Notes from the visit to the limb-fitting clinics. They fit a left hand to adults who have lost theirs below the elbow, and they service it and pay for its repairs. They want a myoelectric prosthetic hand, driven by the wearer's muscle signals. About 500 a year. It is a premium product, but a clinic technician must be able to open it and change what wears.

**Size.** It fills a size 7 3/4 glove (197 mm round the knuckles). At most 200 mm from wrist end to fingertips in any position, and 550 g.

**Grip.**
- 100 N pinch at 7.2 V.
- At least 85 mm between the covered tips when open.
- Closes from fully open in half a second.
- Carries 22 kg hung in the hooked fingers.
- Keeps its hold with the power off, yet someone can switch it off or free the fingers by hand through the glove.
- Any finger that takes no part in the grip gives way to a 20 N push and springs back.

**Power.** Battery and electrodes sit in the forearm: 7.2 V nominal, 6 to 8.2 V, and 14 W at 7.2 V.

**Wrist.** It must fit the quick-disconnect forearm ring already on the patients' sockets. The plug is 34.5 mm across, with twenty 3 mm balls 6.2 mm above its end, which lock at 35.9 mm and pass at 34.4. The forearm's six-band coaxial plug, 5 mm across, enters the middle. The wearer turns the hand in steps through at least 300 degrees with the other hand, and takes it off without tools.

**Use.** About 500 grips a day, three years between overhauls. Offices and dinner tables, so no whine. Sweat, crumbs and splashes, but no immersion.

We machine, grind, mould, print and assemble in house. Regular suppliers do castings, forgings, gears, springs, sheet work, heat treatment, plating and electronics.

**Design reasoning**

**What 100 N at the fingertips asks**

The metal fingertips stand 82 mm from their pivot and the thumb's tip 59 mm from its own. If one drive closes both, and the thumb turns 1.06 times as far as the fingers, the finger axis needs 100 × 82 + 1.06 × 100 × 59 = 14.5 N m. I design for 15. A 22 kg load in the crook of the fingers hangs 44 mm from the pivot and gives 216 × 44 = 9.5 N m, so the pinch sizes the drive. The carried load sizes the wrist.

**One motor, three digits**

A separate drive for the thumb would need nearly 6 N m of its own. A second motor and gear train adds roughly 100 g, which the 550 g limit can't take. So one motor closes index and middle finger against the thumb, and a straight link pushes the thumb's heel. In a pinch the link carries 5900 / 12.1 = 490 N. Ring and little finger only need to yield, so a 2.5 mm spring wire on the middle finger carries them.

**Fast to close, strong to hold**

A 16 × 36 mm brushless motor gives 11.5 mN m at 1.85 A and runs at 11,000 rpm unloaded. One fixed ratio fails either way:
- At 4240:1 the fingers turn at 66,000 / 4240 = 16 degrees a second, and 48 degrees take 3 s.
- At 430:1 the pinch is 34 N before losses.

So the train has two speeds. Belt 1:1, friction stage 13:1, wheel and pinion 42/11 and sector 26/3 make 430. A toothed planetary of 9.86:1 comes in on contact and makes 4240.

The change needs no electronics. A drag spring on the planetary's sun turns the output through a bronze collar and a wrap spring. Over 22 N mm, about 5 N at the tips, the wrap spring unwinds into the planet cup and locks the output to it. The drag spring then slips at 63 N mm at most. In low gear (11.5 × 13 − 63) × 326 + 63 × 33 = 30 N m reaches the fingers before losses, so the meshes may waste nearly half.

**Quiet at the motor's speed**

At module 0.3, a toothed 13:1 stage of this size would need a 5-tooth sun in a 60-tooth ring, badly undercut and whining at 11,000 rpm. Smooth rollers do it instead: a 1.44 mm sun, three 7.92 mm rollers and a thin ring ground to 17.20 mm, which they spread by 0.08. The ring presses about 135 N on each roller. A friction coefficient of 11.5 / (3 × 135 × 0.72) = 0.04 carries the torque. All five are hardened 100Cr6.

**Holding without current, letting go by hand**

Holding by motor would burn 1.85² × 1.2 = 4 W. Instead a coil spring lies in the drum's bore. The motor side winds it smaller and it turns; the finger side spreads it and it jams.

The same drum carries both stages' rings, and one tapered pin stops it from turning. A push rod through the hand has three positions, off, on and release. In release it rocks a lever that lifts the pin, and the drum spins free with every gear in mesh. The estimated push is 12 N between off and on, and 28 N into release, so it isn't released by accident.

**Fitting it across a palm**

The gear unit is 44.5 mm long with its shafts. In line with a 36 mm motor it makes 80 mm, more than the palm's breadth. So the motor lies beside it, 21 mm away, behind a 3 mm toothed belt. The motor stands 0.3 mm off the middle of its round mount, and turning the mount tensions the belt.

**The last mesh**

A three-tooth helical pinion on a 26-tooth sector gives 8.67:1 on 16 mm centres; a ten-tooth pinion on the same sector would give only 2.6 and ask for another stage. The price is load: 15,000 / 14.3 = 1050 N at the teeth. Both are case-hardened 16MnCr5. The pinion's shaft runs in two needle bearings and a thrust bearing, which also keep the released fingers light to open.

**Frame and digits**

The frame is two halves of 7075-T6, each bored for drum and motor in one holding, and joined by three screws and two dowels. At 500 a year casting dies don't pay, so frame, fingers, thumb and hub are milled from the solid, and round parts are turned from bar. Only the silicone shell and fingertip pads are moulded.

The index finger stands outside the frame and is driven by a 5 mm cross pin. If it alone takes the 100 N, the pin sees 586 N at 7.35 mm from the hub, or 360 MPa, so it is 42CrMo4. The finger hub grips the sector between two cheeks, so these off-centre forces don't tilt the teeth.

**The wrist**

A fluted lock ring lifts the twenty balls to 35.9 mm; turned by half a pitch, it lets them sink to 34.4. A spring keeps it locked. A lug holds it back only at one end of the wrist's travel, after a harder click. Four sprung balls click every 18 degrees.

With 216 N on a finger 120 mm above the joint, the wrist takes 26 N m. Its barrel and an M12 × 0.75 nut grip the coupling's web 22.6 mm apart from edge to edge, so the nut's edge pulls with 1.15 kN. At the thread's root that is about 150 MPa in 7075-T6, which yields at about 500.

**Boards and leads**

The controller stands on three posts at the little-finger side. Six leads rise from the coaxial socket through a grommet in the frame's foot, eight come from the motor and two from the switch. None crosses a moving joint, as the coaxial plug is the wrist's slip ring.

**Assembly and service**

The drum unit is stacked in the open from its output shaft, then set into the main frame half. Middle finger and thumb follow, then the second half, index finger, output gears, motor and belt, release, wrist, boards, wire and shell. In service the shell peels off. The belt comes away with the input shaft, unstretched, because the pulleys' flanges face opposite ways. With the coupling off, the three foot screws lie open from below.

**Check against the brief**

- Glove size 7 3/4: shaped for it; fit to be tested.
- Length: met, 181 mm at the longest, with the fingertips straight above their pivot.
- Mass: met by estimate, about 460 g.
- Pinch 100 N: to be tested. The motor suffices if losses stay under half, but the wrap spring locks for an estimated 540 N mm at the lowest friction, against 453 before losses in the last two meshes. That margin is thin: if they lose over 16%, the spring needs more turns.
- Opening: met by estimate, over 95 mm; the metal tips' middles stand 130 apart.
- Closing: to be tested. At running speed it takes 48 / 140 = 0.34 s, but start-up adds to that, and if the shell resists with more than high gear's 0.7 N m, the slow gear comes in early and the shell must be thinner at the knuckles.
- 22 kg: to be tested. It asks less torque of the drive than the pinch does, and the wrist's thread bears it once by calculation; its fatigue, the fingers and the three-tooth shaft need a sum and a load test.
- Hold without power, off and release by hand: provided; forces to be tested. After a release the motor must creep until the pin finds a seat, and the pin clears the drum by only about 0.5 mm, less tolerances yet to be summed.
- Yielding fingers: to be tested. At 20 N the wire sees 760 MPa where it is straight, and roughly 1000 inside its first bend.
- Power: 1.9 × 7.2 = 13.7 W of 14, met only if the current limit errs by under 2%; its tolerance is yet to be set. On 6 V the grip keeps its force, as 1.85 A needs 2.2 V at standstill; 8.2 V is to be tested. The motor bears hard gripping for only about half of the time.
- Wrist fit: 34.5 mm across, balls 6.2 mm up, 35.9 locked and 34.4 sunk, as asked; tolerances and contacts are to be tried in a forearm ring.
- Wrist turn: met, 344 degrees locked, and off without tools, but at one end only.
- Three years, some 550,000 grips: to be tested. A full grip presses the three-tooth flanks with an estimated 2400 MPa, against about 1500 for long life; that mesh wears first, and needs a wider face or larger teeth unless a count of full grips clears it. Its slender shaft needs a fatigue sum and a load test.
- Opening by a technician: provided for shell and belt. The sector sits on a pressed bush, so clinics need a press tool or an exchange unit, not designed yet.
- Noise: to be tested.
- Sweat, crumbs and splashes: the shell grips a ring at the cuff; to be tested. It isn't waterproof.
- Premium price: not costed.

design.py (build123d, millimetres) builds the pieces and their assembly, and ends with product, the parts list, where each made piece names the folder of its shop programs. Its other words: bodies: what moves as one, the first standing still; joins: how the copies of a body hold; joints: a tree, each at 0 in the pose drawn; holds_by: the pair that keeps a setting, or hand, or load; stops: copies that meet at the end of a range; loops: pins that close a linkage; couples: gears, screws, belts and cables; followers: pushed along until they touch; springs: their two ends; cables: drawn only; order: each copy with the way it comes from, and how far; show: about six seconds of the product at work; stands: false if it is held, hung or bolted down; mounted: what a wall, door or bench holds; planet: wheels on a carrier; pushed: stays until it is moved on; limbs: a latch, tab or flap that bends as part of its piece; yearly: how many are made in a year; spec: the ratings, loads, sizes and flows of such a product; drives: what moves each axis; tools: tool points with their payload. Part 1 of 3:

FILE: design.py
"""Myoelectric hand, left, size 7 3/4, with quick-disconnect wrist.

z runs up the wrist's axis, +x from the back of the hand to the palm, +y from the thumb side to the little finger.
Pieces that lie across the palm are drawn in the hand's x and z, and rise along w = -y.
"""
import functools
import math
from collections import namedtuple

from build123d import *


LEAD_IN = 0.3
PRESS, BUSH_PRESS, BUSH_BORE = 0.02, 0.04, 6.03  # interference of pins and rings, and of the large bronze bushes, whose bore closes to 6 as they go in
RING_PLAY, JOURNAL = 0.01, {3: 3.002, 4: 4.004, 5: 5.008}  # the ball bearings slide into H7 seats, and are pressed on their journals by their inner rings
PITCH, CAP_HEAD, SOCKET_KEY = {2: 0.4, 2.5: 0.45, 3: 0.5, 4: 0.7, 12: 0.75}, {2: 3.8, 2.5: 4.5, 3: 5.5}, {2: 1.5, 2.5: 2, 3: 2.5}
Holes = namedtuple("Holes", "kind d places mouth floor plane", defaults=[Plane.XY])
Gear = namedtuple("Gear", "module teeth shift helix tip backlash")
Round = namedtuple("Round", "outside inside", defaults=[()])  # steps (diameter, from, to) along the axis


def polar(radius, angle, about=(0, 0)):
    return (about[0] + radius * math.cos(math.radians(angle)), about[1] + radius * math.sin(math.radians(angle)))


def ring_of(radius, count, first=0, about=(0, 0)):
    return [polar(radius, first + 360 * k / count, about) for k in range(count)]


def pitch_radius(gear):
    return gear.module * gear.teeth / 2 / math.cos(math.radians(gear.helix))


def twist(gear, run):
    return math.degrees(run * math.tan(math.radians(gear.helix)) / pitch_radius(gear))


def meshed(gear, mate, mate_turn, way):
    """The turn at which a gear meshes with its mate; way points from the mate to it."""
    return way + 180 + 180 / gear.teeth - (mate_turn - way) * mate.teeth / gear.teeth


# ---- Gears: 1 x 13 x (1 or 9.86) x 3.82 x 8.67 = 430 in high gear, 4240 in low
SUN_D, ROLLER_D, FRICTION_BORE = 1.44, 7.92, 17.2  # the thin ring is the spring: sun and rollers spread it by 0.08, and it presses with 135 N on each
ROLLER_ORBIT, ROLLER_TRACK = (SUN_D + ROLLER_D) / 2 - 0.005, SUN_D + 2 * ROLLER_D  # they flatten on the sun
SUN_GEAR = Gear(0.3, 7, 0.5, 0, 2.9, 0.03)
PLANET = Gear(0.3, 27, 0, 0, 8.7, 0.03)
RING_GEAR = Gear(0.3, 62, 0, 0, 19.35, -0.04)  # the room inside the ring
PINION = Gear(0.6, 11, 0.3, -21, 8.6, 0.04)
WHEEL = Gear(0.6, 42, -0.3, 21, 27.8, 0.04)
THREE_TOOTH = Gear(1, 3, 0.75, 25, 5.9, 0.12)
SECTOR = Gear(1, 26, -0.75, -25, 28.8, 0.08)
RING_GEAR_TIP, FLANK_ROOT, FLUTE_RADIUS = 18.1, 1.7, 1  # the three flanks end in a round flute
PLANET_ORBIT = pitch_radius(RING_GEAR) - pitch_radius(PLANET)
PULLEY_TEETH, BELT_PITCH, BELT_TEETH, BELT_WIDTH = 18, 2, 39, 3

# ---- Axes across the palm (x, z)
FINGER_AT = (-13, 83)
THUMB_AT = polar(45, -3.5, FINGER_AT)
SHAFT_WAY, DRUM_WAY, MOTOR_WAY = -58.5, -32, 219.5
SHAFT_AT = polar(pitch_radius(SECTOR) + pitch_radius(THREE_TOOTH), SHAFT_WAY, FINGER_AT)
DRUM_AT = polar(pitch_radius(WHEEL) + pitch_radius(PINION), DRUM_WAY, SHAFT_AT)
BELT_CENTRES = (BELT_TEETH - PULLEY_TEETH) * BELT_PITCH / 2
MOTOR_AT = polar(BELT_CENTRES, MOTOR_WAY, DRUM_AT)
ECCENTRIC = 0.3  # the motor stands off the middle of its mount; turning both tensions the belt
MOUNT_AT = polar(ECCENTRIC, MOTOR_WAY + 90, MOTOR_AT)
FINGER_LEAN, THUMB_LEAN = -26.5, 42
FINGER_RANGE = (-35, 16)  # 130 between the middles of the metal tips when open; covered, they meet at 13
CRANK, CRANK_ANGLE, HEEL, HEEL_ANGLE, HEEL_RADIUS = 14, 68, 12.8, 196, 3.2  # in a pinch the thumb turns 1.06 times as far as the fingers
CRANK_PIN, HEEL_PIN = polar(CRANK, CRANK_ANGLE), polar(HEEL, HEEL_ANGLE)
CRANK_AT, HEEL_AT = polar(CRANK, CRANK_ANGLE + FINGER_LEAN, FINGER_AT), polar(HEEL, HEEL_ANGLE + THUMB_LEAN, THUMB_AT)
LINK_LENGTH, LINK_WAY = math.dist(CRANK_AT, HEEL_AT), math.degrees(math.atan2(HEEL_AT[1] - CRANK_AT[1], HEEL_AT[0] - CRANK_AT[0]))
ROD_Z, ROD_W, ROD_STEP, SWITCH_X, DETENT_X, SPRING_FLOOR_X = 35, 1.2, 2, 3, 11, -12
FULCRUM_AT, FULCRUM_W, LOCK_W = (-21.5, 50), 6, 8.3

# ---- Wrist: the plug of the common quick-disconnect wrist, 34.5 over the cage, twenty 3 mm balls
CAGE_D, CAGE_BORE, FLANGE_D, NECK_D, BARREL_D, SPIGOT_D = 34.5, 30.4, 38.5, 35.5, 24.6, 14
NUT_Z, BARREL_Z, COLLAR_Z, SEAM_Z, FLANGE_Z, NECK_Z, WRIST_TOP = 4.1, 6, 8.9, 11.3, 11.8, 14.6, 20
NOTCHES, NOTCH_WIDTH, NOTCH_D, SEAM_D = 8, 4.7, 36.6, 33.9
BALLS, BALL_D, BALL_Z, BALL_ORBIT, BALL_POCKET = 20, 3, 6.2, 16.45, 3.1
BALL_SINK, BALL_PLAY = 0.75, (BALL_POCKET - BALL_D) / 2  # 35.9 over the balls when they lock, 34.4 when they are sunk
WRIST_RANGE, LOCK_TRAVEL = (-180, 173), 180 / BALLS  # the last half click at the first end turns the lock ring by half a pitch of the balls
TABS, TAB_GAP, TAB_HEIGHT = 10, 5.6, 0.8
CLICKS, CLICK_ORBIT, CLICK_Z, PLUNGER_Z, PLUNGER_STROKE, CLICK_SET = 20, 9.4, 5.95, 6.05, 0.8, 0.45  # a click presses the plungers' balls in by 0.45
PLUNGER_WAYS = (0, 90, 162, 216)  # uneven, so that all four find the wide holes only at the last click before the release: 1.2 N m against 0.7
PLUNGERS, PLUNGERS_AT = len(PLUNGER_WAYS), [polar(CLICK_ORBIT, way) for way in PLUNGER_WAYS]
LUG_WAY, LUG_ORBIT, LUG_D, LUG_TRACK, LUG_TOP, LUG_PLAY = 180, 13.7, 2.2, 2.6, 10.2, 0.8
TRACK_ENDS = (LUG_WAY - WRIST_RANGE[0] - LOCK_TRAVEL - LUG_PLAY, LUG_WAY - WRIST_RANGE[1] + LUG_PLAY)
FOOT_SCREWS, FOOT_SCREW_Z = [polar(13.2, way) for way in (60, 120, 270)], 14.6  # they go in from below, and lie open once the coupling is off
WRIST_BODY = Round([(12, 0.3, 3), (11, 3, NUT_Z), (SPIGOT_D - 0.04, NUT_Z, BARREL_Z), (BARREL_D - 0.05, BARREL_Z, COLLAR_Z), (CAGE_D, COLLAR_Z, SEAM_Z), (SEAM_D, SEAM_Z, FLANGE_Z),
                    (FLANGE_D, FLANGE_Z, NECK_Z), (NECK_D - 0.05, NECK_Z, WRIST_TOP)], [(8, 0.3, 7.4), (13, 7.4, WRIST_TOP)])
WRIST_TOP_HOLES = [Holes("drill", 3.4, FOOT_SCREWS, WRIST_TOP, FOOT_SCREW_Z), Holes("drill", 4.1, PLUNGERS_AT, WRIST_TOP, 15.5),
                   *[Holes("bore", d, [polar(orbit, way) for way in ways], WRIST_TOP, FLANGE_Z) for d, orbit, ways in ((8, 12.1, [315]), (6, 13.3, [28, 189]), (4.5, 13.8, [146, 242]))]]
WRIST_END_HOLES, FOOT_SCREW_ROOM = [Holes("tap", 4, PLUNGERS_AT, BARREL_Z, 15.5)], 6
WRIST_NUT, NUT_NOTCH = Round([(20.6, 0.4, NUT_Z)], [(WRIST_BODY.outside[0][0], 0.4, NUT_Z)]), (8, 3, 2.3)  # M12 x 0.75; it and the barrel take the wrist's moment on the click ring's web
LOCK_Z, LOCK_NOTCH_Z = 4, 5.2
CLICK_RING = Round([(33.2, 0, TAB_HEIGHT), (CAGE_BORE + 0.06, TAB_HEIGHT, LOCK_Z - 0.05), (BARREL_D - 0.05, LOCK_Z - 0.05, CLICK_Z)],
                   [(28, 0, TAB_HEIGHT), (23.5, TAB_HEIGHT, 2.3), (21.2, 2.3, NUT_Z), (SPIGOT_D, NUT_Z, CLICK_Z)])
STOP_PIN_AT, STOP_NOTCH, STOP_NOTCH_WAY = (0, 13.5), 3.6, 90 + LOCK_TRAVEL / 2
LOCK_SPRING_X, LOCK_SPRING_Y, LOCK_SPRING_D, LOCK_SPRING_WIRE, LOCK_SPRING_FREE, LOCK_SPRING_ROOM = 13, (-4.9, 4.9), 2.4, 0.4, 11.5, 0.8  # it lies half in each ring, and turns the lock ring under the balls
SPRING_NOTCH_X, SPRING_NOTCH_Z = LOCK_SPRING_X - LOCK_SPRING_D / 2 - 0.1, LOCK_NOTCH_Z - LOCK_SPRING_D - 0.1
WIDE_CLICKS = [(way + WRIST_RANGE[0] + 360 // CLICKS) % 360 for way in PLUNGER_WAYS]
CLICK_HOLES = [Holes("drill", d, [polar(CLICK_ORBIT, way) for way in range(0, 360, 360 // CLICKS) if (way in WIDE_CLICKS) == wide], CLICK_Z, NUT_Z) for d, wide in ((1.5, False), (2.1, True))]
STOP_PIN_HOLE = [Holes("drill", 1.5, [STOP_PIN_AT], LOCK_Z - 0.05, 0)]
CAGE = Round([(CAGE_D - 0.6, TAB_HEIGHT, 1.8), (CAGE_D - 0.3, 1.8, 4), (CAGE_D, 4, 8.7)], [(CAGE_BORE, TAB_HEIGHT, 8.1), (33.2, 8.1, 8.7)])
# The lock ring turns on the click ring, and the wrist body touches it only at its lug
LOCK_RING = Round([(2 * BALL_ORBIT - BALL_D, LOCK_Z, 8.2), (32.8, 8.2, 8.75), (30.4, 8.75, LUG_TOP)], [(BARREL_D, LOCK_Z, 5.9), (25.1, 5.9, LUG_TOP)])
# Socket for the forearm's six-band coaxial plug, 5 across
SOCKET = Round([(8.04, 0.5, 7.4), (10.6, 7.4, 18.8), (12.9, 18.8, WRIST_TOP)], [(5.2, 0.5, WRIST_TOP)])
CONTACT_LEVELS = [8.2 + 2 * k for k in range(6)]
SOCKET_FLAT, SOCKET_WEB, CONTACT_SLOT, CONTACT_WIRE, CONTACT_BEND = 3.6, 4.4, 0.6, 0.5, 0.8
CONTACT_LEG = [(2.8, 4.1), (2.42, -5.2), (1.8, -5.65)]  # the plug spreads it by 0.12; its tip hooks in behind the web
CONTACT_PATH = [(-x, y, 0) for x, y in CONTACT_LEG[::-1]] + [(x, y, 0) for x, y in CONTACT_LEG]
FOOT_Z, FOOT_TOP, FOOT_D = 24, 29, 36  # the frame's foot and the spacer under it
CABLE_SLOT_Y, CABLE_SLOT_LENGTH, CABLE_SLOT_WIDTH, CABLE_SLOT_TOP, GROMMET_WALL, GROMMET_PLAY = 9.5, 13, 7.4, 30, 0.8, 0.2
SPACER = Round([(44, 18, 20.3), (48, 20.3, 22.3), (39, 22.3, FOOT_Z + 1)], [(NECK_D, 18, WRIST_TOP), (0, WRIST_TOP, FOOT_Z), (FOOT_D + 0.06, FOOT_Z, FOOT_Z + 1)])
SPACER_HOLES = [Holes("drill", 3.4, FOOT_SCREWS, FOOT_Z, WRIST_TOP), Holes("drill", 8, [polar(12.3, a) for a in (15, 165, 215, 325)] + [(0, -3.5)], FOOT_Z, WRIST_TOP)]

# ---- Frame. Outlines are circles (x, z, radius; negative where hollow) joined by tangents
MAIN_W, RECESS_W, CUP_FLOOR_W, MAIN_EAR_W, SPLIT_W, SECOND_EAR_W, MOTOR_W, DRUM_FLOOR_W, SECOND_W = -8.5, -7.9, -6.2, 2.5, 11, 15.5, 16, 17, 20
THUMB_EAR_W, FINGER_RELIEF_W, RAMP_FROM, RAMP_WAY = -1.5, -1.5, 13, 40
THRUST_W, NEEDLE_W, SHAFT_BOSS_D, SHAFT_BOSS_W = -4.55, (2.55, 15.45), 13, 21.6  # floors of the three-tooth shaft's bearing seats
NEEDLE_BEARING, THRUST_BEARING = (6, 10, 6), (6, 12, 4.5)  # bore, outside, width
BACK_X, FRONT_X = -17.5, 16
MOTOR_D, MOTOR_LENGTH, DRUM_D, RECESS_D, MOUNT_BORE, MOUNT_W, MOUNT_SCREW_W = 16, 36, 22.5, 24.4, 16.8, 19.4, 17.6
FRAME_TOP = [(*THUMB_AT, 5), (11.5, 111.3, -30), (*FINGER_AT, 6.5), (-13.5, 73, 8), (BACK_X - 4.2, 57.1, -4.2)]
MAIN_OUTLINE = [(BACK_X, FOOT_Z, 0), (FRONT_X, FOOT_Z, 0), (FRONT_X + 20, 33, -20), *FRAME_TOP, (*FULCRUM_AT, 2.6), (BACK_X - 4.2, 42.9, -4.2)]
SECOND_OUTLINE = [(*MOTOR_AT, 11), (10.5, 49, 10), *FRAME_TOP]
FRAME_SCREWS, FRAME_DOWELS = [(-13.5, 64), (5.8, 75.2), (12.5, 45)], [(-14, 55.8), (17.5, 49)]
DIGIT_ROOM = [(-30, 67.2, 0), (-10.5, 64, -3.2), (*SHAFT_AT, 4.4), (*FRAME_SCREWS[1], -3.2), (*DRUM_AT, -13.5), (30, 45, 0), (50, 45, 0), (50, 95, 0), (-30, 95, 0)]
HEEL_OPEN, HEEL_ROOM, NOSE_WAY, NOSE = polar(HEEL, 198.5, THUMB_AT), 0.35, 125, 1.5  # the thumb's heel ends the opening on a nose of the second frame
FINGER_BOSS, CRANK_BOSS = 6.5, 4
SHUT_WAY = CRANK_ANGLE + FINGER_LEAN - FINGER_RANGE[1] - math.degrees(math.acos((FINGER_BOSS - CRANK_BOSS) / CRANK))
SHUT_FACE = [(*polar(run, SHUT_WAY + 90, polar(FINGER_BOSS + 0.02, SHUT_WAY, FINGER_AT)), 0) for run in (5, 16)]  # the middle finger's edge ends the closing on this face of the main frame
FINGER_ROOM = [(-30, 75.5, 0), (*FINGER_AT, FINGER_BOSS + 1), *SHUT_FACE, (-30, 95, 0)]
SECOND_ROOM = [*DIGIT_ROOM[:4], (*polar(HEEL_RADIUS + NOSE + 0.03, NOSE_WAY, HEEL_OPEN), -NOSE), (*polar(-HEEL_ROOM, NOSE_WAY, HEEL_OPEN), HEEL_RADIUS + HEEL_ROOM),
               (*THUMB_AT, HEEL + HEEL_RADIUS + 0.2), *DIGIT_ROOM[4:]]
POSTS = [(-18, 79.5), FRAME_DOWELS[0], (4.4, 41)]
SUPPORT_SCREWS = [polar(10.2, DRUM_WAY + a) for a in (-55, 55)]
BRACKET_SCREWS = [(-9.7, 0), (9.7, 0)]
MOTOR_SCREW_ORBIT = 5.5
MOTOR_MOUNT, MOTOR_SCREWS = Round([(MOUNT_BORE - 0.04, MOTOR_W, MOUNT_W)]), ring_of(MOTOR_SCREW_ORBIT, 3, 60, (0, -ECCENTRIC))
MOUNT_HOLES = [Holes("ream", 6, [(0, -ECCENTRIC)], MOUNT_W, MOTOR_W), Holes("drill", 2.2, MOTOR_SCREWS, MOUNT_W, MOTOR_W), Holes("bore", 4, MOTOR_SCREWS, MOUNT_W, 18)]
MOUNT_SCREW_HOLE = [Holes("tap", 2.5, [(0, 0)], 11, 7.4, Plane((*MOUNT_AT, MOUNT_SCREW_W), x_dir=(0, 0, 1), z_dir=polar(1, MOTOR_WAY)))]
SWITCH_SCREWS = [(SWITCH_X + x, ROD_Z) for x in (-9.6, 9.6)]
SWITCH_POCKET, SWITCH_WINDOW, SWITCH_WINDOW_W, LEVER_SLOT = (13.4, 5, 4.7), (8.4, 2.8), 0.3, 5.2
LIGHT_POCKET, FOOT_POCKET = ((-1.7, 33.7), (18, 6.6), 4.4), ((4.2, 0), (11.6, 27), FOOT_TOP + 1.5)  # middle, size, floor
LIGHT_HOLES = [(7.8, (24.5, 74.5)), (6, (-15, 71.5))]  # lighten the ears of both halves
MAIN_LIGHT_HOLE, SECOND_LIGHT_HOLE, FOOT_LIGHT_HOLE = [(5.2, 46.3)], [(6.4, 43.3)], [(-12.6, 35)]
FROM_BACK, FROM_BELOW = Plane.YZ, Plane.ZX  # places are (z, w) and (w, x)
MAIN_INNER_HOLES = [Holes("bore", DRUM_D + 0.1, [DRUM_AT], SPLIT_W, 2.3), Holes("bore", 17, [DRUM_AT], 2.3, CUP_FLOOR_W), Holes("ream", 7 + RING_PLAY, [DRUM_AT], CUP_FLOOR_W, MAIN_W),
                    Holes("bore", MOUNT_BORE + 0.1, [MOUNT_AT], SPLIT_W, MAIN_W), Holes("drill", 8, [SHAFT_AT], MAIN_EAR_W, MAIN_W), Holes("ream", 4, [THUMB_AT], MAIN_EAR_W, THUMB_EAR_W),
                    Holes("drill", 3.4, [FINGER_AT], FINGER_RELIEF_W, MAIN_W), Holes("bore", 6, [FINGER_AT], FINGER_RELIEF_W, -4), Holes("drill", 2.7, FRAME_SCREWS, SPLIT_W, MAIN_W),
                    Holes("ream", 2, FRAME_DOWELS, SPLIT_W, 7), Holes("drill", 2, [FULCRUM_AT], SPLIT_W, 0.5), Holes("tap", 4, [(DETENT_X, ROD_Z)], SPLIT_W, 2),
                    *[Holes("drill", d, [at], MAIN_EAR_W, MAIN_W) for d, at in LIGHT_HOLES], Holes("drill", 3.4, MAIN_LIGHT_HOLE, SPLIT_W, MAIN_W)]
MAIN_OUTER_HOLES = [Holes("bore", RECESS_D, [DRUM_AT], MAIN_W, RECESS_W), Holes("bore", 4.8, FRAME_SCREWS, MAIN_W, -4.5), Holes("sink", 6.8, [FINGER_AT], MAIN_W, MAIN_W + 3.4),
                    Holes("tap", 2, [(DRUM_AT[0] + x, DRUM_AT[1] + z) for x, z in SUPPORT_SCREWS], RECESS_W, -1.2), Holes("tap", 2, POSTS + SWITCH_SCREWS, MAIN_W, -4.4),
                    Holes("bore", 6.8, FOOT_LIGHT_HOLE, MAIN_W, -3.6), Holes("bore", THRUST_BEARING[1] + 0.6, [SHAFT_AT], MAIN_W, THRUST_W), Holes("fine", NEEDLE_BEARING[1] - PRESS, [SHAFT_AT], THRUST_W, NEEDLE_W[0])]
MAIN_BACK_HOLES = [Holes("ream", 4, [(ROD_Z, ROD_W)], SPRING_FLOOR_X, FRONT_X + 1, FROM_BACK), Holes("ream", 3, [(DRUM_AT[1], LOCK_W)], -18.8, -1, FROM_BACK),
                   Holes("bore", 7.2, [(ROD_Z, ROD_W)], BACK_X, SPRING_FLOOR_X, FROM_BACK)]
MAIN_FOOT_HOLES = [Holes("tap", 3, [(-y, x) for x, y in FOOT_SCREWS], FOOT_Z, FOOT_TOP, FROM_BELOW)]
SECOND_INNER_HOLES = [Holes("bore", DRUM_D + 0.1, [DRUM_AT], SPLIT_W, DRUM_FLOOR_W), Holes("bore", MOUNT_BORE, [MOUNT_AT], SPLIT_W, MOUNT_W), Holes("ream", 6 + RING_PLAY, [DRUM_AT], DRUM_FLOOR_W, SECOND_W),
                      Holes("drill", 8, [SHAFT_AT], SECOND_EAR_W, SHAFT_BOSS_W), Holes("ream", 6, [FINGER_AT], SECOND_EAR_W, SECOND_W),
                      Holes("ream", 4, [THUMB_AT], SECOND_EAR_W, SECOND_W), Holes("tap", 2.5, FRAME_SCREWS, SPLIT_W, SECOND_W), Holes("ream", 2.02, FRAME_DOWELS, SPLIT_W, 15.5),
                      *[Holes("drill", d, [at], SECOND_EAR_W, SECOND_W) for d, at in LIGHT_HOLES], Holes("drill", 6, SECOND_LIGHT_HOLE, SPLIT_W, SECOND_W)]
SECOND_OUTER_HOLES = [Holes("bore", 15.6, [MOUNT_AT], SECOND_W, MOUNT_W - 0.1), Holes("tap", 2, [polar(x, MOTOR_WAY, DRUM_AT) for x, _ in BRACKET_SCREWS], SECOND_W, DRUM_FLOOR_W),
                      Holes("fine", NEEDLE_BEARING[1] - PRESS, [SHAFT_AT], SHAFT_BOSS_W, NEEDLE_W[1])]

# ---- Digits
FINGER_THICK, FINGER_ROOT, INDEX_W, MIDDLE_W = 6, 4, 20.55, -1.3
TIP_RADIUS, PAD_DEPTH, PAD_PIN, PAD_PLAY, PAD_ROOM = 2.5, 16, 11, 0.5, (40, 30, 22)  # the metal reaches on behind the place where the tips meet
FINGER_TIP, FINGER_TIP_WAY, THUMB_TIP, THUMB_TIP_WAY = (1, 82), 55, (57, 15.5), 32
FINGER_OUTLINE = [(0, 0, FINGER_BOSS), (*CRANK_PIN, CRANK_BOSS), (10.3, 40.5, -20), (*polar(-PAD_DEPTH - 3, FINGER_TIP_WAY, polar(-TIP_RADIUS - 5, FINGER_TIP_WAY + 90, FINGER_TIP)), -5), (*FINGER_TIP, TIP_RADIUS),
                  (*polar(-PAD_DEPTH - 1.5, FINGER_TIP_WAY, polar(TIP_RADIUS - 3.5, FINGER_TIP_WAY + 90, FINGER_TIP)), 3.5), (5.5, 40.5, 25)]
FINGER_RELIEF = [(-9.5, -10, 0), (12, -10, 0), (12, 26, 0), (-2.8, 26, 0)]
WIRE_D, WIRE_BEND, WIRE_SPAN, WIRE_SLOT, WIRE_SLOT_WAY = 2.5, 2.8, 5.8, 2.6, 109  # the wire's hairpin lies in a slot, so it can't turn
WIRE_ENDS = [polar(run, WIRE_SLOT_WAY, (-6.8, 13)) for run in (0, WIRE_SPAN)]
WIRE_SCREW_HOLE = [Holes("tap", 2, [(0, 0)], 4.6, 0.2, Plane((*WIRE_ENDS[0], FINGER_THICK / 2), x_dir=(0, 0, 1), z_dir=polar(1, WIRE_SLOT_WAY + 90)))]
FINGER_HOLES = [Holes("ream", 8, [(0, 0)], FINGER_ROOT, 0), Holes("ream", 4, [CRANK_PIN], FINGER_ROOT, 0), Holes("drill", 2, [polar(-PAD_PIN, FINGER_TIP_WAY, FINGER_TIP)], FINGER_ROOT, 0),
                *[Holes("drill", d, places, FINGER_THICK, 0) for d, places in ((5.5, [(-10.7, 26.3), (-13.7, 34.6)]), (5, [(-14.6, 42.2), (-13.7, 48.9)]), (3.4, [(-12.7, 55.2)]), (2.5, [(-11.6, 61)]))]]
HUB_W, SECTOR_W, HUB_TOP_W, LINK_W, LINK_THICK, LINK_SLOT = 2.7, 5.2, 15.2, 9, 3, 3.2
SECTOR_TOOTH, SECTOR_DOWELS = -39.5, [polar(7, a) for a in (-60, -19)]  # the sector is dowelled to its hub, so that the hob runs through
SECTOR_OUTLINE = [(0, 0, 6.5), (*polar(16, -88), 0), (*polar(24, SECTOR_TOOTH), 0), (*polar(16, 2), 0)]
HUB_OUTLINE = [(0, 0, 6.5), *[(*p, 3) for p in SECTOR_DOWELS], (*CRANK_PIN, 4.4)]
HUB_STEP, HUB_SLOT_WAY, HUB_SLOT_FLOOR = 6.7, 58, 9.4
HUB_CHEEK_W, SECTOR_PLAY, SECTOR_RIM_BORE, SECTOR_RIM_FILLET = 12.7, 0.05, 21, 0.5  # the hub holds the sector's web between two cheeks, and the toothed rim keeps its full face
SECTOR_WEB_W = HUB_CHEEK_W - SECTOR_PLAY
HUB_HOLES = [Holes("ream", 8, [(0, 0)], HUB_TOP_W, HUB_W), Holes("ream", 5, [CRANK_PIN], HUB_TOP_W, HUB_W), Holes("ream", 3 - PRESS, SECTOR_DOWELS, HUB_TOP_W, HUB_W)]
SECTOR_HOLES = [Holes("ream", 8, [(0, 0)], SECTOR_WEB_W, SECTOR_W), Holes("ream", 3.03, SECTOR_DOWELS, SECTOR_WEB_W, SECTOR_W)]  # the bush centres the sector; the dowels slide in and only drive it
THUMB_W, THUMB_ROOT, THUMB_TAPER, THUMB_SLOT_WAY, THUMB_SLOT_FLOOR = 15.3, 12.6, (7, 37), 196, 5.4
THUMB_OUTLINE = [(*HEEL_PIN, HEEL_RADIUS), (19.5, 24.2, 30), (*THUMB_TIP, TIP_RADIUS), (*polar(-PAD_DEPTH - 1, THUMB_TIP_WAY, polar(TIP_RADIUS + 25, THUMB_TIP_WAY + 90, THUMB_TIP)), -25), (0, 0, 5)]
THUMB_HOLES = [Holes("ream", 6, [(0, 0)], 0, -THUMB_ROOT), Holes("ream", 3 - PRESS, [HEEL_PIN], 0, -THUMB_ROOT), Holes("drill", 2, [polar(-PAD_PIN, THUMB_TIP_WAY, THUMB_TIP)], 0, -FINGER_THICK),
               *[Holes("drill", d, [place], 0, -THUMB_ROOT) for d, place in ((7, (11, -0.6)), (6.8, (19.2, -0.5)), (6, (26.8, 0)), (4.5, (33.2, 1.6)), (3.4, (38.2, 3.8)))]]
LINK_OUTLINE = [(0, 0, 4), (11, -13.8, -12), (LINK_LENGTH - 7, -13.8, -12), (LINK_LENGTH, 0, 3), (LINK_LENGTH - 7, 13.8, -12), (11, 13.8, -12)]
LINK_HOLES = [Holes("ream", 5, [(0, 0)], LINK_THICK, 0), Holes("ream", 3.1, [(LINK_LENGTH, 0)], LINK_THICK, 0)]
PIVOT_SHAFT = Round([(5.97, -4, 24.7), (2.9, 24.7, 25.8), (4, 25.8, 31.2)])
PIVOT_HOLES = [Holes("tap", 3, [(0, 0)], -4, 2.5)]
CROSS_PIN = Round([(3.98, MIDDLE_W + 0.1, HUB_W), (4.96, HUB_W, INDEX_W), (3.98, INDEX_W, INDEX_W + FINGER_ROOT - 0.1)])
CROSS_PIN_HOLES = [Holes("tap", 2.5, [(0, 0)], MIDDLE_W + 0.1, 5.2), Holes("tap", 2.5, [(0, 0)], INDEX_W + FINGER_ROOT - 0.1, 18)]
THUMB_PIN = Round([(3.97, -3.4, -2.2), (3.2, -2.2, -1.5), (3.97, -1.5, SECOND_W), (3.2, SECOND_W, 20.7), (3.97, 20.7, 21.9)])
PIVOT_BUSH = Round([(8 + BUSH_PRESS, MIDDLE_W - 0.1, SECOND_EAR_W - 0.1)], [(BUSH_BORE, MIDDLE_W - 0.1, SECOND_EAR_W - 0.1)])
THUMB_BUSH = Round([(6 + PRESS, MAIN_EAR_W + 0.1, SECOND_EAR_W - 0.1)], [(4.01, MAIN_EAR_W + 0.1, SECOND_EAR_W - 0.1)])
FLANGED_BUSH = Round([(10, -0.5, 0), (8 + BUSH_PRESS, 0, FINGER_ROOT)], [(BUSH_BORE, -0.5, FINGER_ROOT)])
(LITTLE_X, LITTLE_Z), (RING_X, RING_Z) = (polar(math.hypot(*end), math.degrees(math.atan2(end[1], end[0])) + FINGER_LEAN, FINGER_AT) for end in WIRE_ENDS)
# From the ring finger's tip by the hairpin to the little finger's; both ends are turned back, so that none bears on the shell
WIRE_PATH = [(12, 22.2, 137.6), (19, 22.2, 145), (19, 16.4, 145), (2, 16.4, 127), (RING_X, 16.4, RING_Z), (RING_X, -7.6, RING_Z), (LITTLE_X, -7.6, LITTLE_Z), (LITTLE_X, 12, LITTLE_Z),
             (-6, 34, 90.5), (3, 34, 104), (18.5, 34, 127), (18.5, 39.8, 127), (13, 39.8, 118.8)]

# ---- Drum and what it holds, at their levels across the palm
SPRING_BORE, DOG_D, DOG_GAP, DOG_W, CUP_BORE = 14.4, 13, 0.35, 7.8, 14
DRUM = Round([(DRUM_D, 2.4, 6.2), (21, 6.2, 11), (DRUM_D, 11, 16.9)], [(20.8, 2.4, 5.1), (8 + RING_PLAY, 5.1, 7), (SPRING_BORE, 7, 12.3), (20, 12.3, 16.9)])
LOCK_SEATS = [Holes("drill", 2.6, [(0, LOCK_W)], 10.5, 8.9, Plane.YZ.rotated((0, 0, 45 * k))) for k in range(8)]
FRICTION_RING = Round([(19, 13.3, 15.9), (22, 15.9, 16.9)], [(FRICTION_BORE, 13.3, 16.9)])
RING_LUG, RING_SLOT, RING_SLOT_W = 3, 3.4, 15.8  # the ring floats in the drum, which holds it by two lugs
INPUT_WASHER, OUTPUT_WASHER = Round([(19.8, 12.3, 13.3)], [(13.4, 12.3, 13.3)]), Round([(20.6, 4.8, 5.1)], [(7.6, 4.8, 5.1)])
ROLLER = Round([(ROLLER_D, 13.4, 16.8)], [(2.2, 13.4, 16.8)])
ROLLER_PIN, PLANET_PIN = Round([(2 + PRESS, 11.8, 16.7)]), Round([(2 + PRESS, 0.7, 4.7)])
SUN_SHAFT = Round([(SUN_D, 13.4, 17.1), (JOURNAL[3], 17.1, 27.6)])
HUB_PLATE_W, HUB_BOSS_D, HUB_BOSS_FILLET, CARRIER_PLATE_W = 8.5, 5.8, 1.5, 11.8
CARRIER = Round([(DOG_D - 0.4, DOG_W, CARRIER_PLATE_W), (DOG_D, CARRIER_PLATE_W, 13.3)], [(7.4, DOG_W, HUB_PLATE_W + 0.1), (3.2, HUB_PLATE_W + 0.1, 13.3)])
CARRIER_HOLES = [Holes("ream", 2, ring_of(ROLLER_ORBIT, 3, 60), 13.3, 11.3)]
BACKLOCK_HUB = Round([(JOURNAL[5], 5.1, 7.6), (HUB_BOSS_D, 7.6, DOG_W), (DOG_D, DOG_W, CARRIER_PLATE_W - 0.1)])
SPLINE_D, SPLINE_BORE = 2.6, 2.25  # the sun's teeth are ground down at both ends, and its hubs are pressed up to the steps
SUN_ROD = Round([(SPLINE_D, -5, 2.2), (SUN_GEAR.tip, 2.2, 5.1), (SPLINE_D, 5.1, HUB_PLATE_W)])  # apart from its hubs, so that the hob runs through
SPLINE = SUN_GEAR._replace(tip=SPLINE_D - PRESS, backlash=0)
PLANET_BLANK = Round([(PLANET.tip, 2.4, 4.7)], [(2.15, 2.4, 4.7)])
RING_BLANK = Round([(20.83, 2.4, 4.8)], [(RING_GEAR_TIP, 2.4, 4.8)])
CUP = Round([(16.6, -6.05, 2.3)], [(CUP_BORE, -6.05, 0.7), (6, 0.7, 2.3)])  # its mouth runs on the rim of the output shaft's disc, its floor on the speed hub
CUP_BUSH = Round([(6 + PRESS, 0.7, 2.3)], [(4.5, 0.7, 2.3)])
CUP_HOLES = [Holes("ream", 2, ring_of(PLANET_ORBIT, 3), 2.3, 0.7)]
ARBOR_D, DRAG_D, PILOT_D = 11.6, 7.8, 4
SPEED_HUB = Round([(PILOT_D, -5, -4), (DRAG_D, -4, 0), (5.4, 0, 0.6), (4.45, 0.6, 2.2)])
DRAG_COLLAR = Round([(ARBOR_D, -4, 0.6)], [(9.7, -4, 0.05), (5.5, 0.05, 0.6)])  # free on the hub; it joins the legs of the drag spring and the shift spring
OUTPUT_SHAFT = Round([(JOURNAL[3], -16.9, -13.85), (JOURNAL[4], -13.85, -6), (4.8, -6, -5.85), (CUP_BORE - 0.04, -5.85, -4.4), (ARBOR_D, -4.4, -4.1)])
PILOT_SEAT = [Holes("bore", PILOT_D + 0.1, [(0, 0)], -4.1, -5.1)]
DRIVE_HEX, HEX_FROM_W, LEG_SLOT, LEG_X, LEG_FLOOR_W, LEG_DOG = 3.4, -8.5, 1.6, -0.43, -5, 3
LEG_BEND, SLIT_END, DRAG_NOTCH_W = 0.8, 5, -2.9
Coil = namedtuple("Coil", "wire radius turns pitch start tips")  # tips: how far from the axis its legs end
BACKLOCK_SPRING, SHIFT_SPRING = Coil(0.6, SPRING_BORE / 2 - 0.3, 5.5, 0.62, 8, (4.3, 4.3)), Coil(0.7, CUP_BORE / 2 - 0.35, 6.5, 0.75, -4.62, (3.5, 5.1))
DRAG_SPRING, DRAG_BEND = Coil(0.8, DRAG_D / 2 + 0.4, 3.5, 0.85, -3.55, (5.7,)), 1

# ---- Output gears, belt and their supports
WHEEL_FACE = (-13.5, -9.05)
PINION_BLANK = Round([(5, -13.85, WHEEL_FACE[0]), (PINION.tip, *WHEEL_FACE), (5, WHEEL_FACE[1], HEX_FROM_W - 0.05)])
WHEEL_BLANK, WHEEL_PIN_W = Round([(10, -17.5, WHEEL_FACE[0]), (WHEEL.tip, *WHEEL_FACE)], [(6, -17.5, WHEEL_FACE[1])]), -15.6
WHEEL_BORE = [Holes("ream", 6, [(0, 0)], WHEEL_FACE[1], -17.5)]
WHEEL_HOLES = [Holes("drill", 5.8, ring_of(8.4, 7, 90), WHEEL_FACE[1], WHEEL_FACE[0])]
WHEEL_PIN_HOLE = [Holes("drill", 2, [(0, WHEEL_PIN_W)], 5, -5, Plane.YZ)]
WHEEL_FROM_DRUM = (SHAFT_AT[0] - DRUM_AT[0], SHAFT_AT[1] - DRUM_AT[1])
FLUTES, SHIM = (SECTOR_W - 1, HUB_TOP_W + 0.75), (6, 12, 1)
CLIP_W = SHAFT_BOSS_W + SHIM[2]
GEAR_SHAFT = Round([(5.99, -17.5, FLUTES[0]), (THREE_TOOTH.tip, *FLUTES), (5.99, FLUTES[1], CLIP_W), (5.7, CLIP_W, CLIP_W + 0.8), (5.99, CLIP_W + 0.8, CLIP_W + 1.7)])
SUPPORT = Round([(12, -16.9, -9.9), (RECESS_D - 0.06, -9.9, RECESS_W)], [(8 + RING_PLAY, -16.9, -14.5), (9.6, -14.5, RECESS_W)])
SUPPORT_HOLES, WHEEL_ROOM = [Holes("drill", 2.2, SUPPORT_SCREWS, RECESS_W, -9.9)], (28.8, -14)
# The pulleys' flanges lie on opposite sides, so the belt comes off with the input shaft, unstretched
PULLEY_W, PULLEY_TEETH_W, GROOVE_D, GROOVE_ORBIT = 20.2, (0.75, 4.15), 1.5, 5.45  # GT2 grooves as plain arcs
PULLEY = Round([(4, 0, 0.25), (13.2, 0.25, PULLEY_TEETH_W[0]), (10.95, *PULLEY_TEETH_W), (4, PULLEY_TEETH_W[1], 4.45)], [(3.03, 0, 4.45)])
PULLEY_HOLES = [Holes("tap", 2, [(0, sum(PULLEY_TEETH_W) / 2)], PULLEY.outside[2][0] / 2, 0.6, Plane.YZ)]
BELT_W = PULLEY_W + sum(PULLEY_TEETH_W) / 2
BRACKET_TOP, BRACKET_ROOM = 27.7, (13.8, 25.75)
BRACKET_OUTLINE = [(*BRACKET_SCREWS[0], 2.9), (0, -1, 4.3), (*BRACKET_SCREWS[1], 2.9), (0, 1, 4.3)]
BRACKET_HOLES = [Holes("ream", 6 + RING_PLAY, [(0, 0)], BRACKET_ROOM[1], BRACKET_TOP), Holes("drill", 2.2, BRACKET_SCREWS, SECOND_W, BRACKET_TOP)]
BRACKET_TOP_HOLES = [Holes("bore", 4, BRACKET_SCREWS, BRACKET_TOP, 25.3)]
Bearing = namedtuple("Bearing", "name bore outside width flange")
MF63, MF83, MF74, MF85 = Bearing("MF63ZZ", 3, 6, 2.5, 7.2), Bearing("MF83ZZ", 3, 8, 3, 9.2), Bearing("MF74ZZ", 4, 7, 2.5, 8.2), Bearing("MF85ZZ", 5, 8, 2.5, 9.2)

# ---- Switch rod and release, at their x
LEVER_X, LEVER_ARM, LEVER_BOSS = -23.5, 1.6, 4
ROD_D = 3.95
ROD = Round([(12, LEVER_X - 1.4, LEVER_X - 0.5), (7, LEVER_X - 0.5, LEVER_X), (5, LEVER_X, SPRING_FLOOR_X - ROD_STEP), (ROD_D, SPRING_FLOOR_X - ROD_STEP, SWITCH_X - 1.2),
             (2, SWITCH_X - 1.2, SWITCH_X + 1.2), (ROD_D, SWITCH_X + 1.2, 18.65), (2.2, 18.65, 19.7), (3, 19.7, 23)])  # its head shields the lever's end
# Grooves for release, on and off. The ridge between on and off is low: 12 N switch the hand, 28 N release it
DETENT_GROOVES, DETENT_RADIUS, DETENT_DEPTH, DETENT_RIDGE, DETENT_SET = [DETENT_X + k * ROD_STEP for k in (-1, 0, 1)], 1.5, 0.4, 0.12, 0.3
BUTTON = Round([(6, 18.65, 23), (10, 23, 25.5)])
BUTTON_HOLES = [Holes("tap", 3, [(0, 0)], 18.65, 25.5)]
LOCK_HEAD_X = LEVER_X - 0.65  # the neck leaves the lever's fork room to tilt, and little more
LOCK_PIN = Round([(4.5, LOCK_HEAD_X - 1, LOCK_HEAD_X), (2, LOCK_HEAD_X, LEVER_X + LEVER_ARM + 0.05), (2.95, LEVER_X + LEVER_ARM + 0.05, DRUM_AT[0] - 10.55)])
LOCK_TIP = (2.5, 2.2, 1)  # root, end, length: the grip helps the taper out, but can't lift it against its friction and the spring
LEVER_EYE, LEVER_FORK = [(FULCRUM_W - w, z - FULCRUM_AT[1]) for w, z in ((ROD_W, ROD_Z), (LOCK_W, DRUM_AT[1]))]
LEVER_OUTLINE = [(*LEVER_EYE, 4.3), (8.5, -5, -6), (-5.5, 4.2, 8), (LEVER_FORK[0] + 1.7, LEVER_FORK[1] + 1.5, 1), (LEVER_FORK[0] - 1.7, LEVER_FORK[1] + 1.5, 1), (-7.5, 4, -5), (9.5, -7, 12)]
LEVER_HOLES = [Holes("drill", 5.5, [LEVER_EYE], LEVER_ARM, 0)]
LEVER_PIVOT_HOLES = [Holes("drill", 2.1, [(0, FULCRUM_AT[0] - LEVER_X)], -2.5, 2.5, Plane.YZ)]
FORK_WIDTH, LEVER_BOSS_SPAN = 2.3, 5
LEVER_SPRING_D, LEVER_SPRING_WIRE, LEVER_SPRING_FREE = 6.8, 0.6, 16  # round the rod; 6 N
LEVER_SPRING_X = (LEVER_X + LEVER_ARM, SPRING_FLOOR_X)

# ---- Boards (x, z), their sockets and leads
POST_LENGTH, BOARD_THICK, SWITCH_BOARD_THICK = 11, 1.2, 1
BOARD_Y = POST_LENGTH - MAIN_W
BOARD_OUTLINE = [(-19.5, 54.5, 2), (-15, 54.5, 2), (*MOTOR_AT, -8.8), (*POSTS[2], 2.5), (17, 39.5, 1), (14, 59, 4), (3, 81, 2), (-19.5, 81, 2)]
SWITCH_BOARD = (25, 5.8)
SWITCH_PINS, SWITCH_PEGS = [-3, -1, 1, 3], [-5.1, 5.1]
SWITCH_LEADS = [(4.6, 1.8), (-1, 1.8)]
SWITCH_BOARD_HOLES = [(2.2, [(x - SWITCH_X, 0) for x, _ in SWITCH_SCREWS]), (0.9, [(x, 0) for x in SWITCH_PINS]), (1.5, [(x, 0) for x in SWITCH_PEGS])]
Plug = namedtuple("Plug", "ways at under", defaults=[False])  # 1.5 mm locking wire-to-board connectors, 3 A; mouths face the wrist, with room for plug and leads before each
WRIST_PLUG, MOTOR_PLUG, SWITCH_PLUG = Plug(6, (10.5, 52)), Plug(8, (0.5, 67)), Plug(2, (12.5, 43.3), True)
PLUG_PITCH, PLUG_HEIGHT = 1.5, 2

# ---- Inner shell
SHELL_WALL, CLEFT_WALL = 1.9, 1.4  # between the fingers the wall is so many times thicker
CUFF_Z, CUFF_RISE, CUFF_CORNER, CUFF_LIP_Z, CUFF_BORE, NET_FLOOR = 16.3, (-19, 0.33, 8), 1, 20.3, 43, 4
# Sections of the fingers: back x, z, front x, z, middle y, width; the thumb's begin with its pad side
INDEX = [(-23.2, 116.1, 0.1, 114.4, -22.7, 20.1), (-19, 125.1, 1.4, 119.7, -22.7, 19.5), (-16.6, 135.8, 2, 125.8, -22.7, 19.5), (-10.6, 140.8, 6.9, 130.3, -22.7, 19),
         (-4.4, 147.1, 11, 135.9, -22.7, 18.5), (3.6, 155.1, 14.4, 141.9, -22.7, 18.5), (13, 159.1, 21.8, 144.2, -22.2, 18), (21.2, 163.6, 28.6, 150.1, -21.7, 17),
         (27.8, 168.6, 33.9, 158.2, -21.7, 13.4)]
MIDDLE = [(-24, 116.6, -1, 114.9, -1.4, 20), (-20.2, 126, 0, 122.3, -1.3, 19.5), (-16.2, 135.3, 2.9, 128.3, -1.3, 19.5), (-10.6, 142.2, 9.2, 132.8, -1.3, 19),
          (-3.4, 148.4, 12.9, 137, -1.3, 19), (5.6, 154.9, 16.9, 140.3, -1.3, 19), (15.1, 159.6, 24.2, 142.5, -1.8, 18.5), (22.8, 163.9, 30.5, 147.1, -2.3, 17.6),
          (29.7, 165, 34.7, 153.8, -2.3, 13.9)]
RING = [(-18.8, 115.1, 3.6, 110.2, 19.7, 17), (-13.6, 122.9, 6.6, 116.3, 19.7, 17), (-7.7, 130.7, 11.5, 121.9, 19.7, 17), (-0.2, 138.2, 14.7, 129.4, 19.7, 16.5),
        (6.6, 144, 21.1, 134.1, 19.2, 16), (13, 149.9, 25, 139.2, 19.1, 15.6), (18.9, 153.4, 27.6, 145.6, 18.8, 12.4)]
LITTLE = [(-7.5, 103.9, 9.2, 97.9, 37.4, 14.9), (-1.7, 111.2, 14, 104.2, 37.7, 15), (3.7, 118.3, 17, 111.9, 37.7, 15), (9.2, 125.5, 22.9, 118.2, 37.2, 14.5),
          (13.2, 131.4, 25.8, 124.2, 36.7, 14.2), (17.5, 135.3, 26.5, 130.5, 36.7, 10.9)]
THUMB = [(32.1, 93.8, 55.4, 83.4, -10.6, 30.9), (37.9, 98.7, 58.3, 93.9, -11.4, 26.5), (42.9, 105.4, 63.1, 102.4, -11.8, 24.4), (45.6, 113.1, 66.9, 108.9, -11.8, 23.5),
         (48, 120.7, 69.7, 118.1, -11.8, 23), (52.1, 130.5, 71.9, 123.7, -11.8, 22), (59.6, 135.2, 74.5, 128.7, -11.8, 19.5), (65.1, 138.6, 76.3, 132.8, -11.8, 13.9)]
# Points (x, y, z): tips; back and front of each finger's root; back, middle and front beside and between the fingers
FINGER_TIPS = [(34.9, -21.5, 168.7), (36.8, -2, 161.9), (26.5, 19, 153.3), (24.1, 36.9, 136.7)]
THUMB_CREST = [(73.2, -15.8, 137.9), (74.3, -11.8, 138.7), (73.1, -7.8, 138.1)]
FINGER_ROOTS = [[(-29.1, -22.5, 108.3), (-3.4, -22.5, 108.8)], [(-28.4, -1.5, 108), (-0.5, -1.5, 107.7)],
                [(-23.9, 19.5, 105), (1.6, 19.5, 101.9)], [(-14.4, 36.5, 97.3), (8, 36.4, 92.4)]]
FINGER_SIDES = [[(-23.1, -31, 107.6), (-14.2, -34.5, 107.1), (-2.3, -31.3, 106.4)], [(-25.1, -12, 105), (-15, -12, 107), (-4.5, -12, 104.2)],
                [(-24, 9.5, 104), (-14, 9.5, 106), (-2.9, 9.5, 102)], [(-18, 29, 97), (-8, 29, 98), (1.1, 29, 95.2)],
                [(-10.6, 42.8, 95), (-2.9, 45.1, 92.7), (4.1, 42.3, 90.4)]]
# Rows round the knuckles, from the back of the index finger by the little finger; across the web; round the thumb's base
KNUCKLES = [[(-26, -29.5, 98.5), (-27.7, 6.4, 97.1), (-16.5, 41.4, 86.1), (3.2, 40.8, 82.9), (3.1, 6.1, 94.3), (4.4, -9.4, 102.7), (1, -30.7, 99.2)],
            [(-24.8, -29, 86), (-30.9, 7.6, 84.8), (-18.9, 39.3, 76.9), (4, 38.5, 75), (9.5, 9.1, 86.8), (6.3, -12.3, 91.1), (2.5, -30.9, 88.2)]]
WEB = [(15, -29, 80.5), (17, -21.4, 86.4), (15.7, -11.1, 88.9), (18.3, -0.6, 87.3), (20.1, 8.8, 81.3)]

THUMB_BASE = [(26, -10.6, 91.9), (32.3, 7.1, 84.5), (47, 4.2, 77.2), (52.9, -10.8, 74.6), (46.6, -24.8, 77.5), (31.5, -27.2, 84.2)]
# Rows round the palm and the ball of the thumb, down to the cuff
PALM = [[(-23.3, -29.2, 76.3), (-30.1, 5.7, 74), (-19.4, 36.7, 67.9), (5.3, 36.4, 66.6), (21.1, 17.5, 73.2), (38.4, 8.9, 67.8), (49, -10.4, 65.7), (36.6, -28.8, 67.7), (3.3, -35, 74.5)],
        [(-21.7, -29.3, 63.3), (-28.9, 3.1, 62.4), (-18.1, 33.7, 58.1), (6.3, 34.2, 56.7), (25.8, 19, 59.4), (37.9, 6.5, 56.5), (43.1, -10.5, 55.1), (32.1, -28.2, 56.2), (2.5, -36.3, 61.8)],
        [(-21.7, -26.9, 50), (-28.5, 1.7, 48.9), (-17.6, 29.6, 47.3), (7.3, 31.5, 45.9), (26.6, 17.9, 47.1), (34.7, 5.1, 45.3), (37.3, -9.4, 44.6), (27.3, -26.1, 45.9), (0.3, -34.8, 48.9)],
        [(-20.1, -24.7, 38.2), (-29.4, -6.8, 37.1), (-17.3, 26, 36.1), (5.8, 29.5, 36), (25.4, 16.9, 35.9), (31.4, 4.6, 35.5), (31, -9.5, 35.2), (22.7, -23.5, 35.9), (-1.8, -31.8, 36.9)],
        [(-20.3, -20.6, 26), (-29, 0.1, 25.6), (-17.9, 23.1, 26), (3.3, 28, 26), (23.3, 17, 26), (29.2, 4.2, 26), (28.3, -7.2, 26), (18.5, -22.1, 25.9), (-2.9, -29.1, 25.9)],
        [(-19.2, -19.6, 15), (-28.3, 0, 15), (-18.1, 21.1, 15), (1.9, 27.3, 15), (21.5, 17, 15), (26.1, 4.1, 15), (24.9, -7.2, 15), (16, -21.4, 15), (-3.5, -27.4, 15)]]


# ---- Sketches and features that several pieces share

def outline(circles):
    """A face bounded by the circles, anticlockwise, and by the tangents between them."""
    tangents = []
    for (ax, ay, ar), (bx, by, br) in zip(circles, circles[1:] + circles[:1]):
        out = math.degrees(math.atan2(by - ay, bx - ax) - math.acos((ar - br) / math.dist((ax, ay), (bx, by))))
        tangents.append((Vector(polar(ar, out, (ax, ay))), Vector(polar(br, out, (bx, by)))))
    with BuildSketch(mode=Mode.PRIVATE) as sketch:
        with BuildLine():
            for (_, _, radius), (before, start), (end, after) in zip(circles, tangents[-1:] + tangents, tangents):
                if radius:
                    TangentArc(start, end, tangent=start - before)
                Line(end, after)
        make_face()
    return sketch.sketch


def contour(steps, side):
    """(radius, z) along the outside (side 1) or the bore (-1) of a round piece, with its edges chamfered."""
    points = []
    for k, (d, start, end) in enumerate(steps):
        corners = []
        for near in (k - 1, k + 1):
            drop = (d - steps[near][0]) / 2 * side if 0 <= near < len(steps) else d / 4
            corners.append(min(LEAD_IN, round((end - start) / 8, 1), round(drop / 4, 1)) if drop > 0 and d else 0)
        a, b = corners
        points += [(d / 2 - side * a, start), (d / 2, start + a), (d / 2, end - b), (d / 2 - side * b, end)]
    return list(dict.fromkeys(points))


def half_section(piece):
    """The section of a round piece on one side of its axis."""
    outside = contour(piece.outside, 1)
    inside = contour(piece.inside, -1) or [(0, outside[0][1]), (0, outside[-1][1])]
    on_axis = [p for p in inside if p[0] == 0]
    if piece.inside and on_axis:
        inside = [p for p in inside if p[0] or p in (on_axis[0], on_axis[-1])]
    with BuildSketch(Plane.XZ, mode=Mode.PRIVATE) as sketch:
        Polygon(*outside, *inside[::-1], align=None)
    return sketch.sketch


def pilot(holes):
    """Diameter of the drill that goes before a tap or reamer, and how much deeper it goes."""
    return (holes.d - PITCH[holes.d], 3 * PITCH[holes.d]) if holes.kind == "tap" else (round(holes.d - (0.1 if holes.d < 3.5 else 0.2), 1), 0.8)


def sink(table):
    """Cuts a table of holes into the piece that is being built; seats get a lead-in."""
    for holes in table:
        depth, way = abs(holes.floor - holes.mouth), math.copysign(1, holes.mouth - holes.floor)
        mouths = [Plane(holes.plane.from_local_coords((*p, holes.mouth)), z_dir=holes.plane.z_dir * way) for p in holes.places]
        with Locations(*mouths):
            if holes.kind == "sink":
                Cone(0, holes.d / 2, depth, align=(Align.CENTER, Align.CENTER, Align.MAX), mode=Mode.SUBTRACT)
                continue
            Cylinder(holes.d / 2, depth, align=(Align.CENTER, Align.CENTER, Align.MAX), mode=Mode.SUBTRACT)
            if holes.kind in ("tap", "ream"):
                d, deeper = pilot(holes)
                Cylinder(d / 2, depth + deeper, align=(Align.CENTER, Align.CENTER, Align.MAX), mode=Mode.SUBTRACT)
            if lead_in(holes):
                Cone(holes.d / 2, holes.d / 2 + LEAD_IN, LEAD_IN, align=(Align.CENTER, Align.CENTER, Align.MAX), mode=Mode.SUBTRACT)


def lead_in(holes):
    return holes.kind in ("ream", "fine") and holes.d > 2.9 or holes.kind == "bore" and 6 <= holes.d < RECESS_D


def flank_angle(gear, radius):
    """Half of the angle that a tooth takes at that radius; involute, 20 degrees."""
    helix, r = math.radians(gear.helix), pitch_radius(gear)
    pressure = math.atan(math.tan(math.radians(20)) / math.cos(helix))
    at = math.acos(min(1, r * math.cos(pressure) / radius))
    thick = (gear.module * (math.pi / 2 + 2 * gear.shift * math.tan(math.radians(20))) - gear.backlash) / math.cos(helix)
    return math.degrees(thick / 2 / r + math.tan(pressure) - pressure - math.tan(at) + at)


def root_radius(gear):
    return pitch_radius(gear) + gear.module * (gear.shift - 1.25)


def teeth(gear, root=None, turn=0):
    """The section of a gear, with a tooth on +X."""
    root, step = root or root_radius(gear), 360 / gear.teeth
    radii = [root + (gear.tip / 2 - root) * k / 4 for k in range(5)]
    with BuildSketch(mode=Mode.PRIVATE) as sketch:
        with BuildLine():
            for middle in (turn + k * step for k in range(gear.teeth)):
                rise, fall = [[polar(r, middle + side * flank_angle(gear, r)) for r in radii] for side in (-1, 1)]
                Spline(rise)
                ThreePointArc(rise[-1], polar(gear.tip / 2, middle), fall[-1])
                Spline(fall)
                following = polar(root, middle + step - flank_angle(gear, root))
                if gear is THREE_TOOTH:
                    RadiusArc(fall[0], following, FLUTE_RADIUS)
                else:
                    Line(fall[0], following)
        make_face()
    return sketch.sketch


def helical(gear, start, end, turn=0, root=None):
    """Helical teeth between two levels; halfway up a tooth lies at the angle turn."""
    section = teeth(gear, root, turn - twist(gear, end - start) / 2).face().moved(Pos(0, 0, start))
    return Solid.extrude_linear_with_rotation(section, (0, 0, start), (0, 0, end - start), twist(gear, end - start))


def turned(piece, holes=()):
    with BuildPart() as part:
        revolve(half_section(piece), Axis.Z)
        sink(holes)
    return part.part


def coil_tube(d, wire_d, length):
    """A coil spring at its fitted length."""
    with BuildPart() as part:
        with BuildSketch():
            Circle(d / 2)
            Circle(d / 2 - wire_d, mode=Mode.SUBTRACT)
        extrude(amount=length)
    return part.part


def plate(circles, start, end):
    return extrude(outline(circles).moved(Pos(0, 0, start)), amount=end - start, dir=(0, 0, 1), mode=Mode.PRIVATE)


# ---- Wrist

def make_wrist_body():
    with BuildPart() as part:
        revolve(half_section(WRIST_BODY), Axis.Z)
        with BuildSketch(Plane.XY.offset(FLANGE_Z)):
            with PolarLocations(NOTCH_D / 2, NOTCHES):
                RectangleRounded(4, NOTCH_WIDTH, 0.8, align=(Align.MIN, Align.CENTER))
        extrude(amount=NECK_Z - FLANGE_Z, mode=Mode.SUBTRACT)
        with BuildSketch(Plane.XY.offset(COLLAR_Z)):  # track of the lock ring's lug
            SlotArc(Edge.make_three_point_arc(*[polar(LUG_ORBIT, way) for way in (TRACK_ENDS[0], LUG_WAY, TRACK_ENDS[1])]), LUG_TRACK)
        extrude(amount=LUG_TOP + 0.2 - COLLAR_Z, mode=Mode.SUBTRACT)
        with BuildSketch(Plane.XY.offset(BARREL_Z)):
            with Locations(*FOOT_SCREWS):
                Circle(FOOT_SCREW_ROOM / 2)
        extrude(amount=FOOT_SCREW_Z - BARREL_Z, mode=Mode.SUBTRACT)
        sink(WRIST_TOP_HOLES + WRIST_END_HOLES)
    return part.part


def make_wrist_nut():
    floor, width, top = NUT_NOTCH
    with BuildPart() as part:
        revolve(half_section(WRIST_NUT), Axis.Z)
        with BuildSketch():  # for the spanner
            with PolarLocations(floor, 4):
                SlotOverall(8, width, align=(Align.MIN, Align.CENTER))
        extrude(amount=top, mode=Mode.SUBTRACT)
    return part.part


def make_click_ring():
    seat, end = LOCK_SPRING_Y
    with BuildPart() as part:
        revolve(half_section(CLICK_RING), Axis.Z)
        with BuildSketch():
            with PolarLocations(CAGE_D / 2 - 2, TABS, -90):
                Rectangle(6, TAB_GAP)
        extrude(amount=TAB_HEIGHT, mode=Mode.SUBTRACT)
        with BuildSketch(Plane.XY.offset(SPRING_NOTCH_Z)):  # the lock spring's lower half
            with Locations((SPRING_NOTCH_X, seat)):
                RectangleRounded(8, end + LOCK_SPRING_ROOM - seat, LOCK_SPRING_ROOM, align=Align.MIN)
            with Locations((SPRING_NOTCH_X - LOCK_SPRING_ROOM, seat)):  # keeps the cutter's radius off the seat
                SlotOverall(8, 2 * LOCK_SPRING_ROOM, align=Align.MIN)
        extrude(amount=CLICK_Z, mode=Mode.SUBTRACT)
        sink(CLICK_HOLES + STOP_PIN_HOLE)
    return part.part


def make_ball_cage():
    with BuildPart() as pocket:
        with BuildSketch():
            SlotCenterToCenter(BALL_SINK, BALL_POCKET)
        extrude(amount=4)
        with BuildSketch(Plane.XZ):
            SlotCenterToCenter(BALL_SINK, BALL_POCKET)
            split(bisect_by=Plane.XZ)
        revolve(axis=Axis.X)
    with BuildPart() as part:
        revolve(half_section(CAGE), Axis.Z)
        with Locations((0, 0, BALL_Z)), PolarLocations(BALL_ORBIT - BALL_SINK / 2, BALLS, 180 / BALLS):
            add(pocket.part, mode=Mode.SUBTRACT)
    return part.part


def make_lock_ring():
    ((_, _, flutes_top), (_, _, face), _), (start, seat) = LOCK_RING.outside, LOCK_SPRING_Y
    with BuildPart() as part:
        revolve(half_section(LOCK_RING), Axis.Z)
        with BuildSketch(Plane.XY.offset(LOCK_Z)):  # the balls sink into these flutes to let go
            with PolarLocations(BALL_ORBIT - BALL_SINK, BALLS):
                Circle(BALL_POCKET / 2)
        extrude(amount=flutes_top - LOCK_Z, mode=Mode.SUBTRACT)
        with BuildSketch(Plane.XY.offset(LOCK_Z)):  # the stop pin's travel, and the lock spring's upper half
            with PolarLocations(STOP_PIN_AT[1], 1, STOP_NOTCH_WAY):
                Rectangle(8, STOP_NOTCH)
            with Locations((LOCK_SPRING_X, seat)):
                Rectangle(10, seat + LOCK_SPRING_ROOM - start, align=(Align.CENTER, Align.MAX))
        extrude(amount=LOCK_NOTCH_Z - LOCK_Z, mode=Mode.SUBTRACT)
        with BuildSketch(Plane.XY.offset(face)):
            Circle(CAGE_D / 2)
            with Locations(polar(LUG_ORBIT, LUG_WAY)):
                Circle(LUG_D / 2, mode=Mode.SUBTRACT)
        extrude(amount=LUG_TOP - face, mode=Mode.SUBTRACT)
    return part.part


def make_lock_spring():
    return coil_tube(LOCK_SPRING_D, LOCK_SPRING_WIRE, LOCK_SPRING_Y[1] - LOCK_SPRING_Y[0])
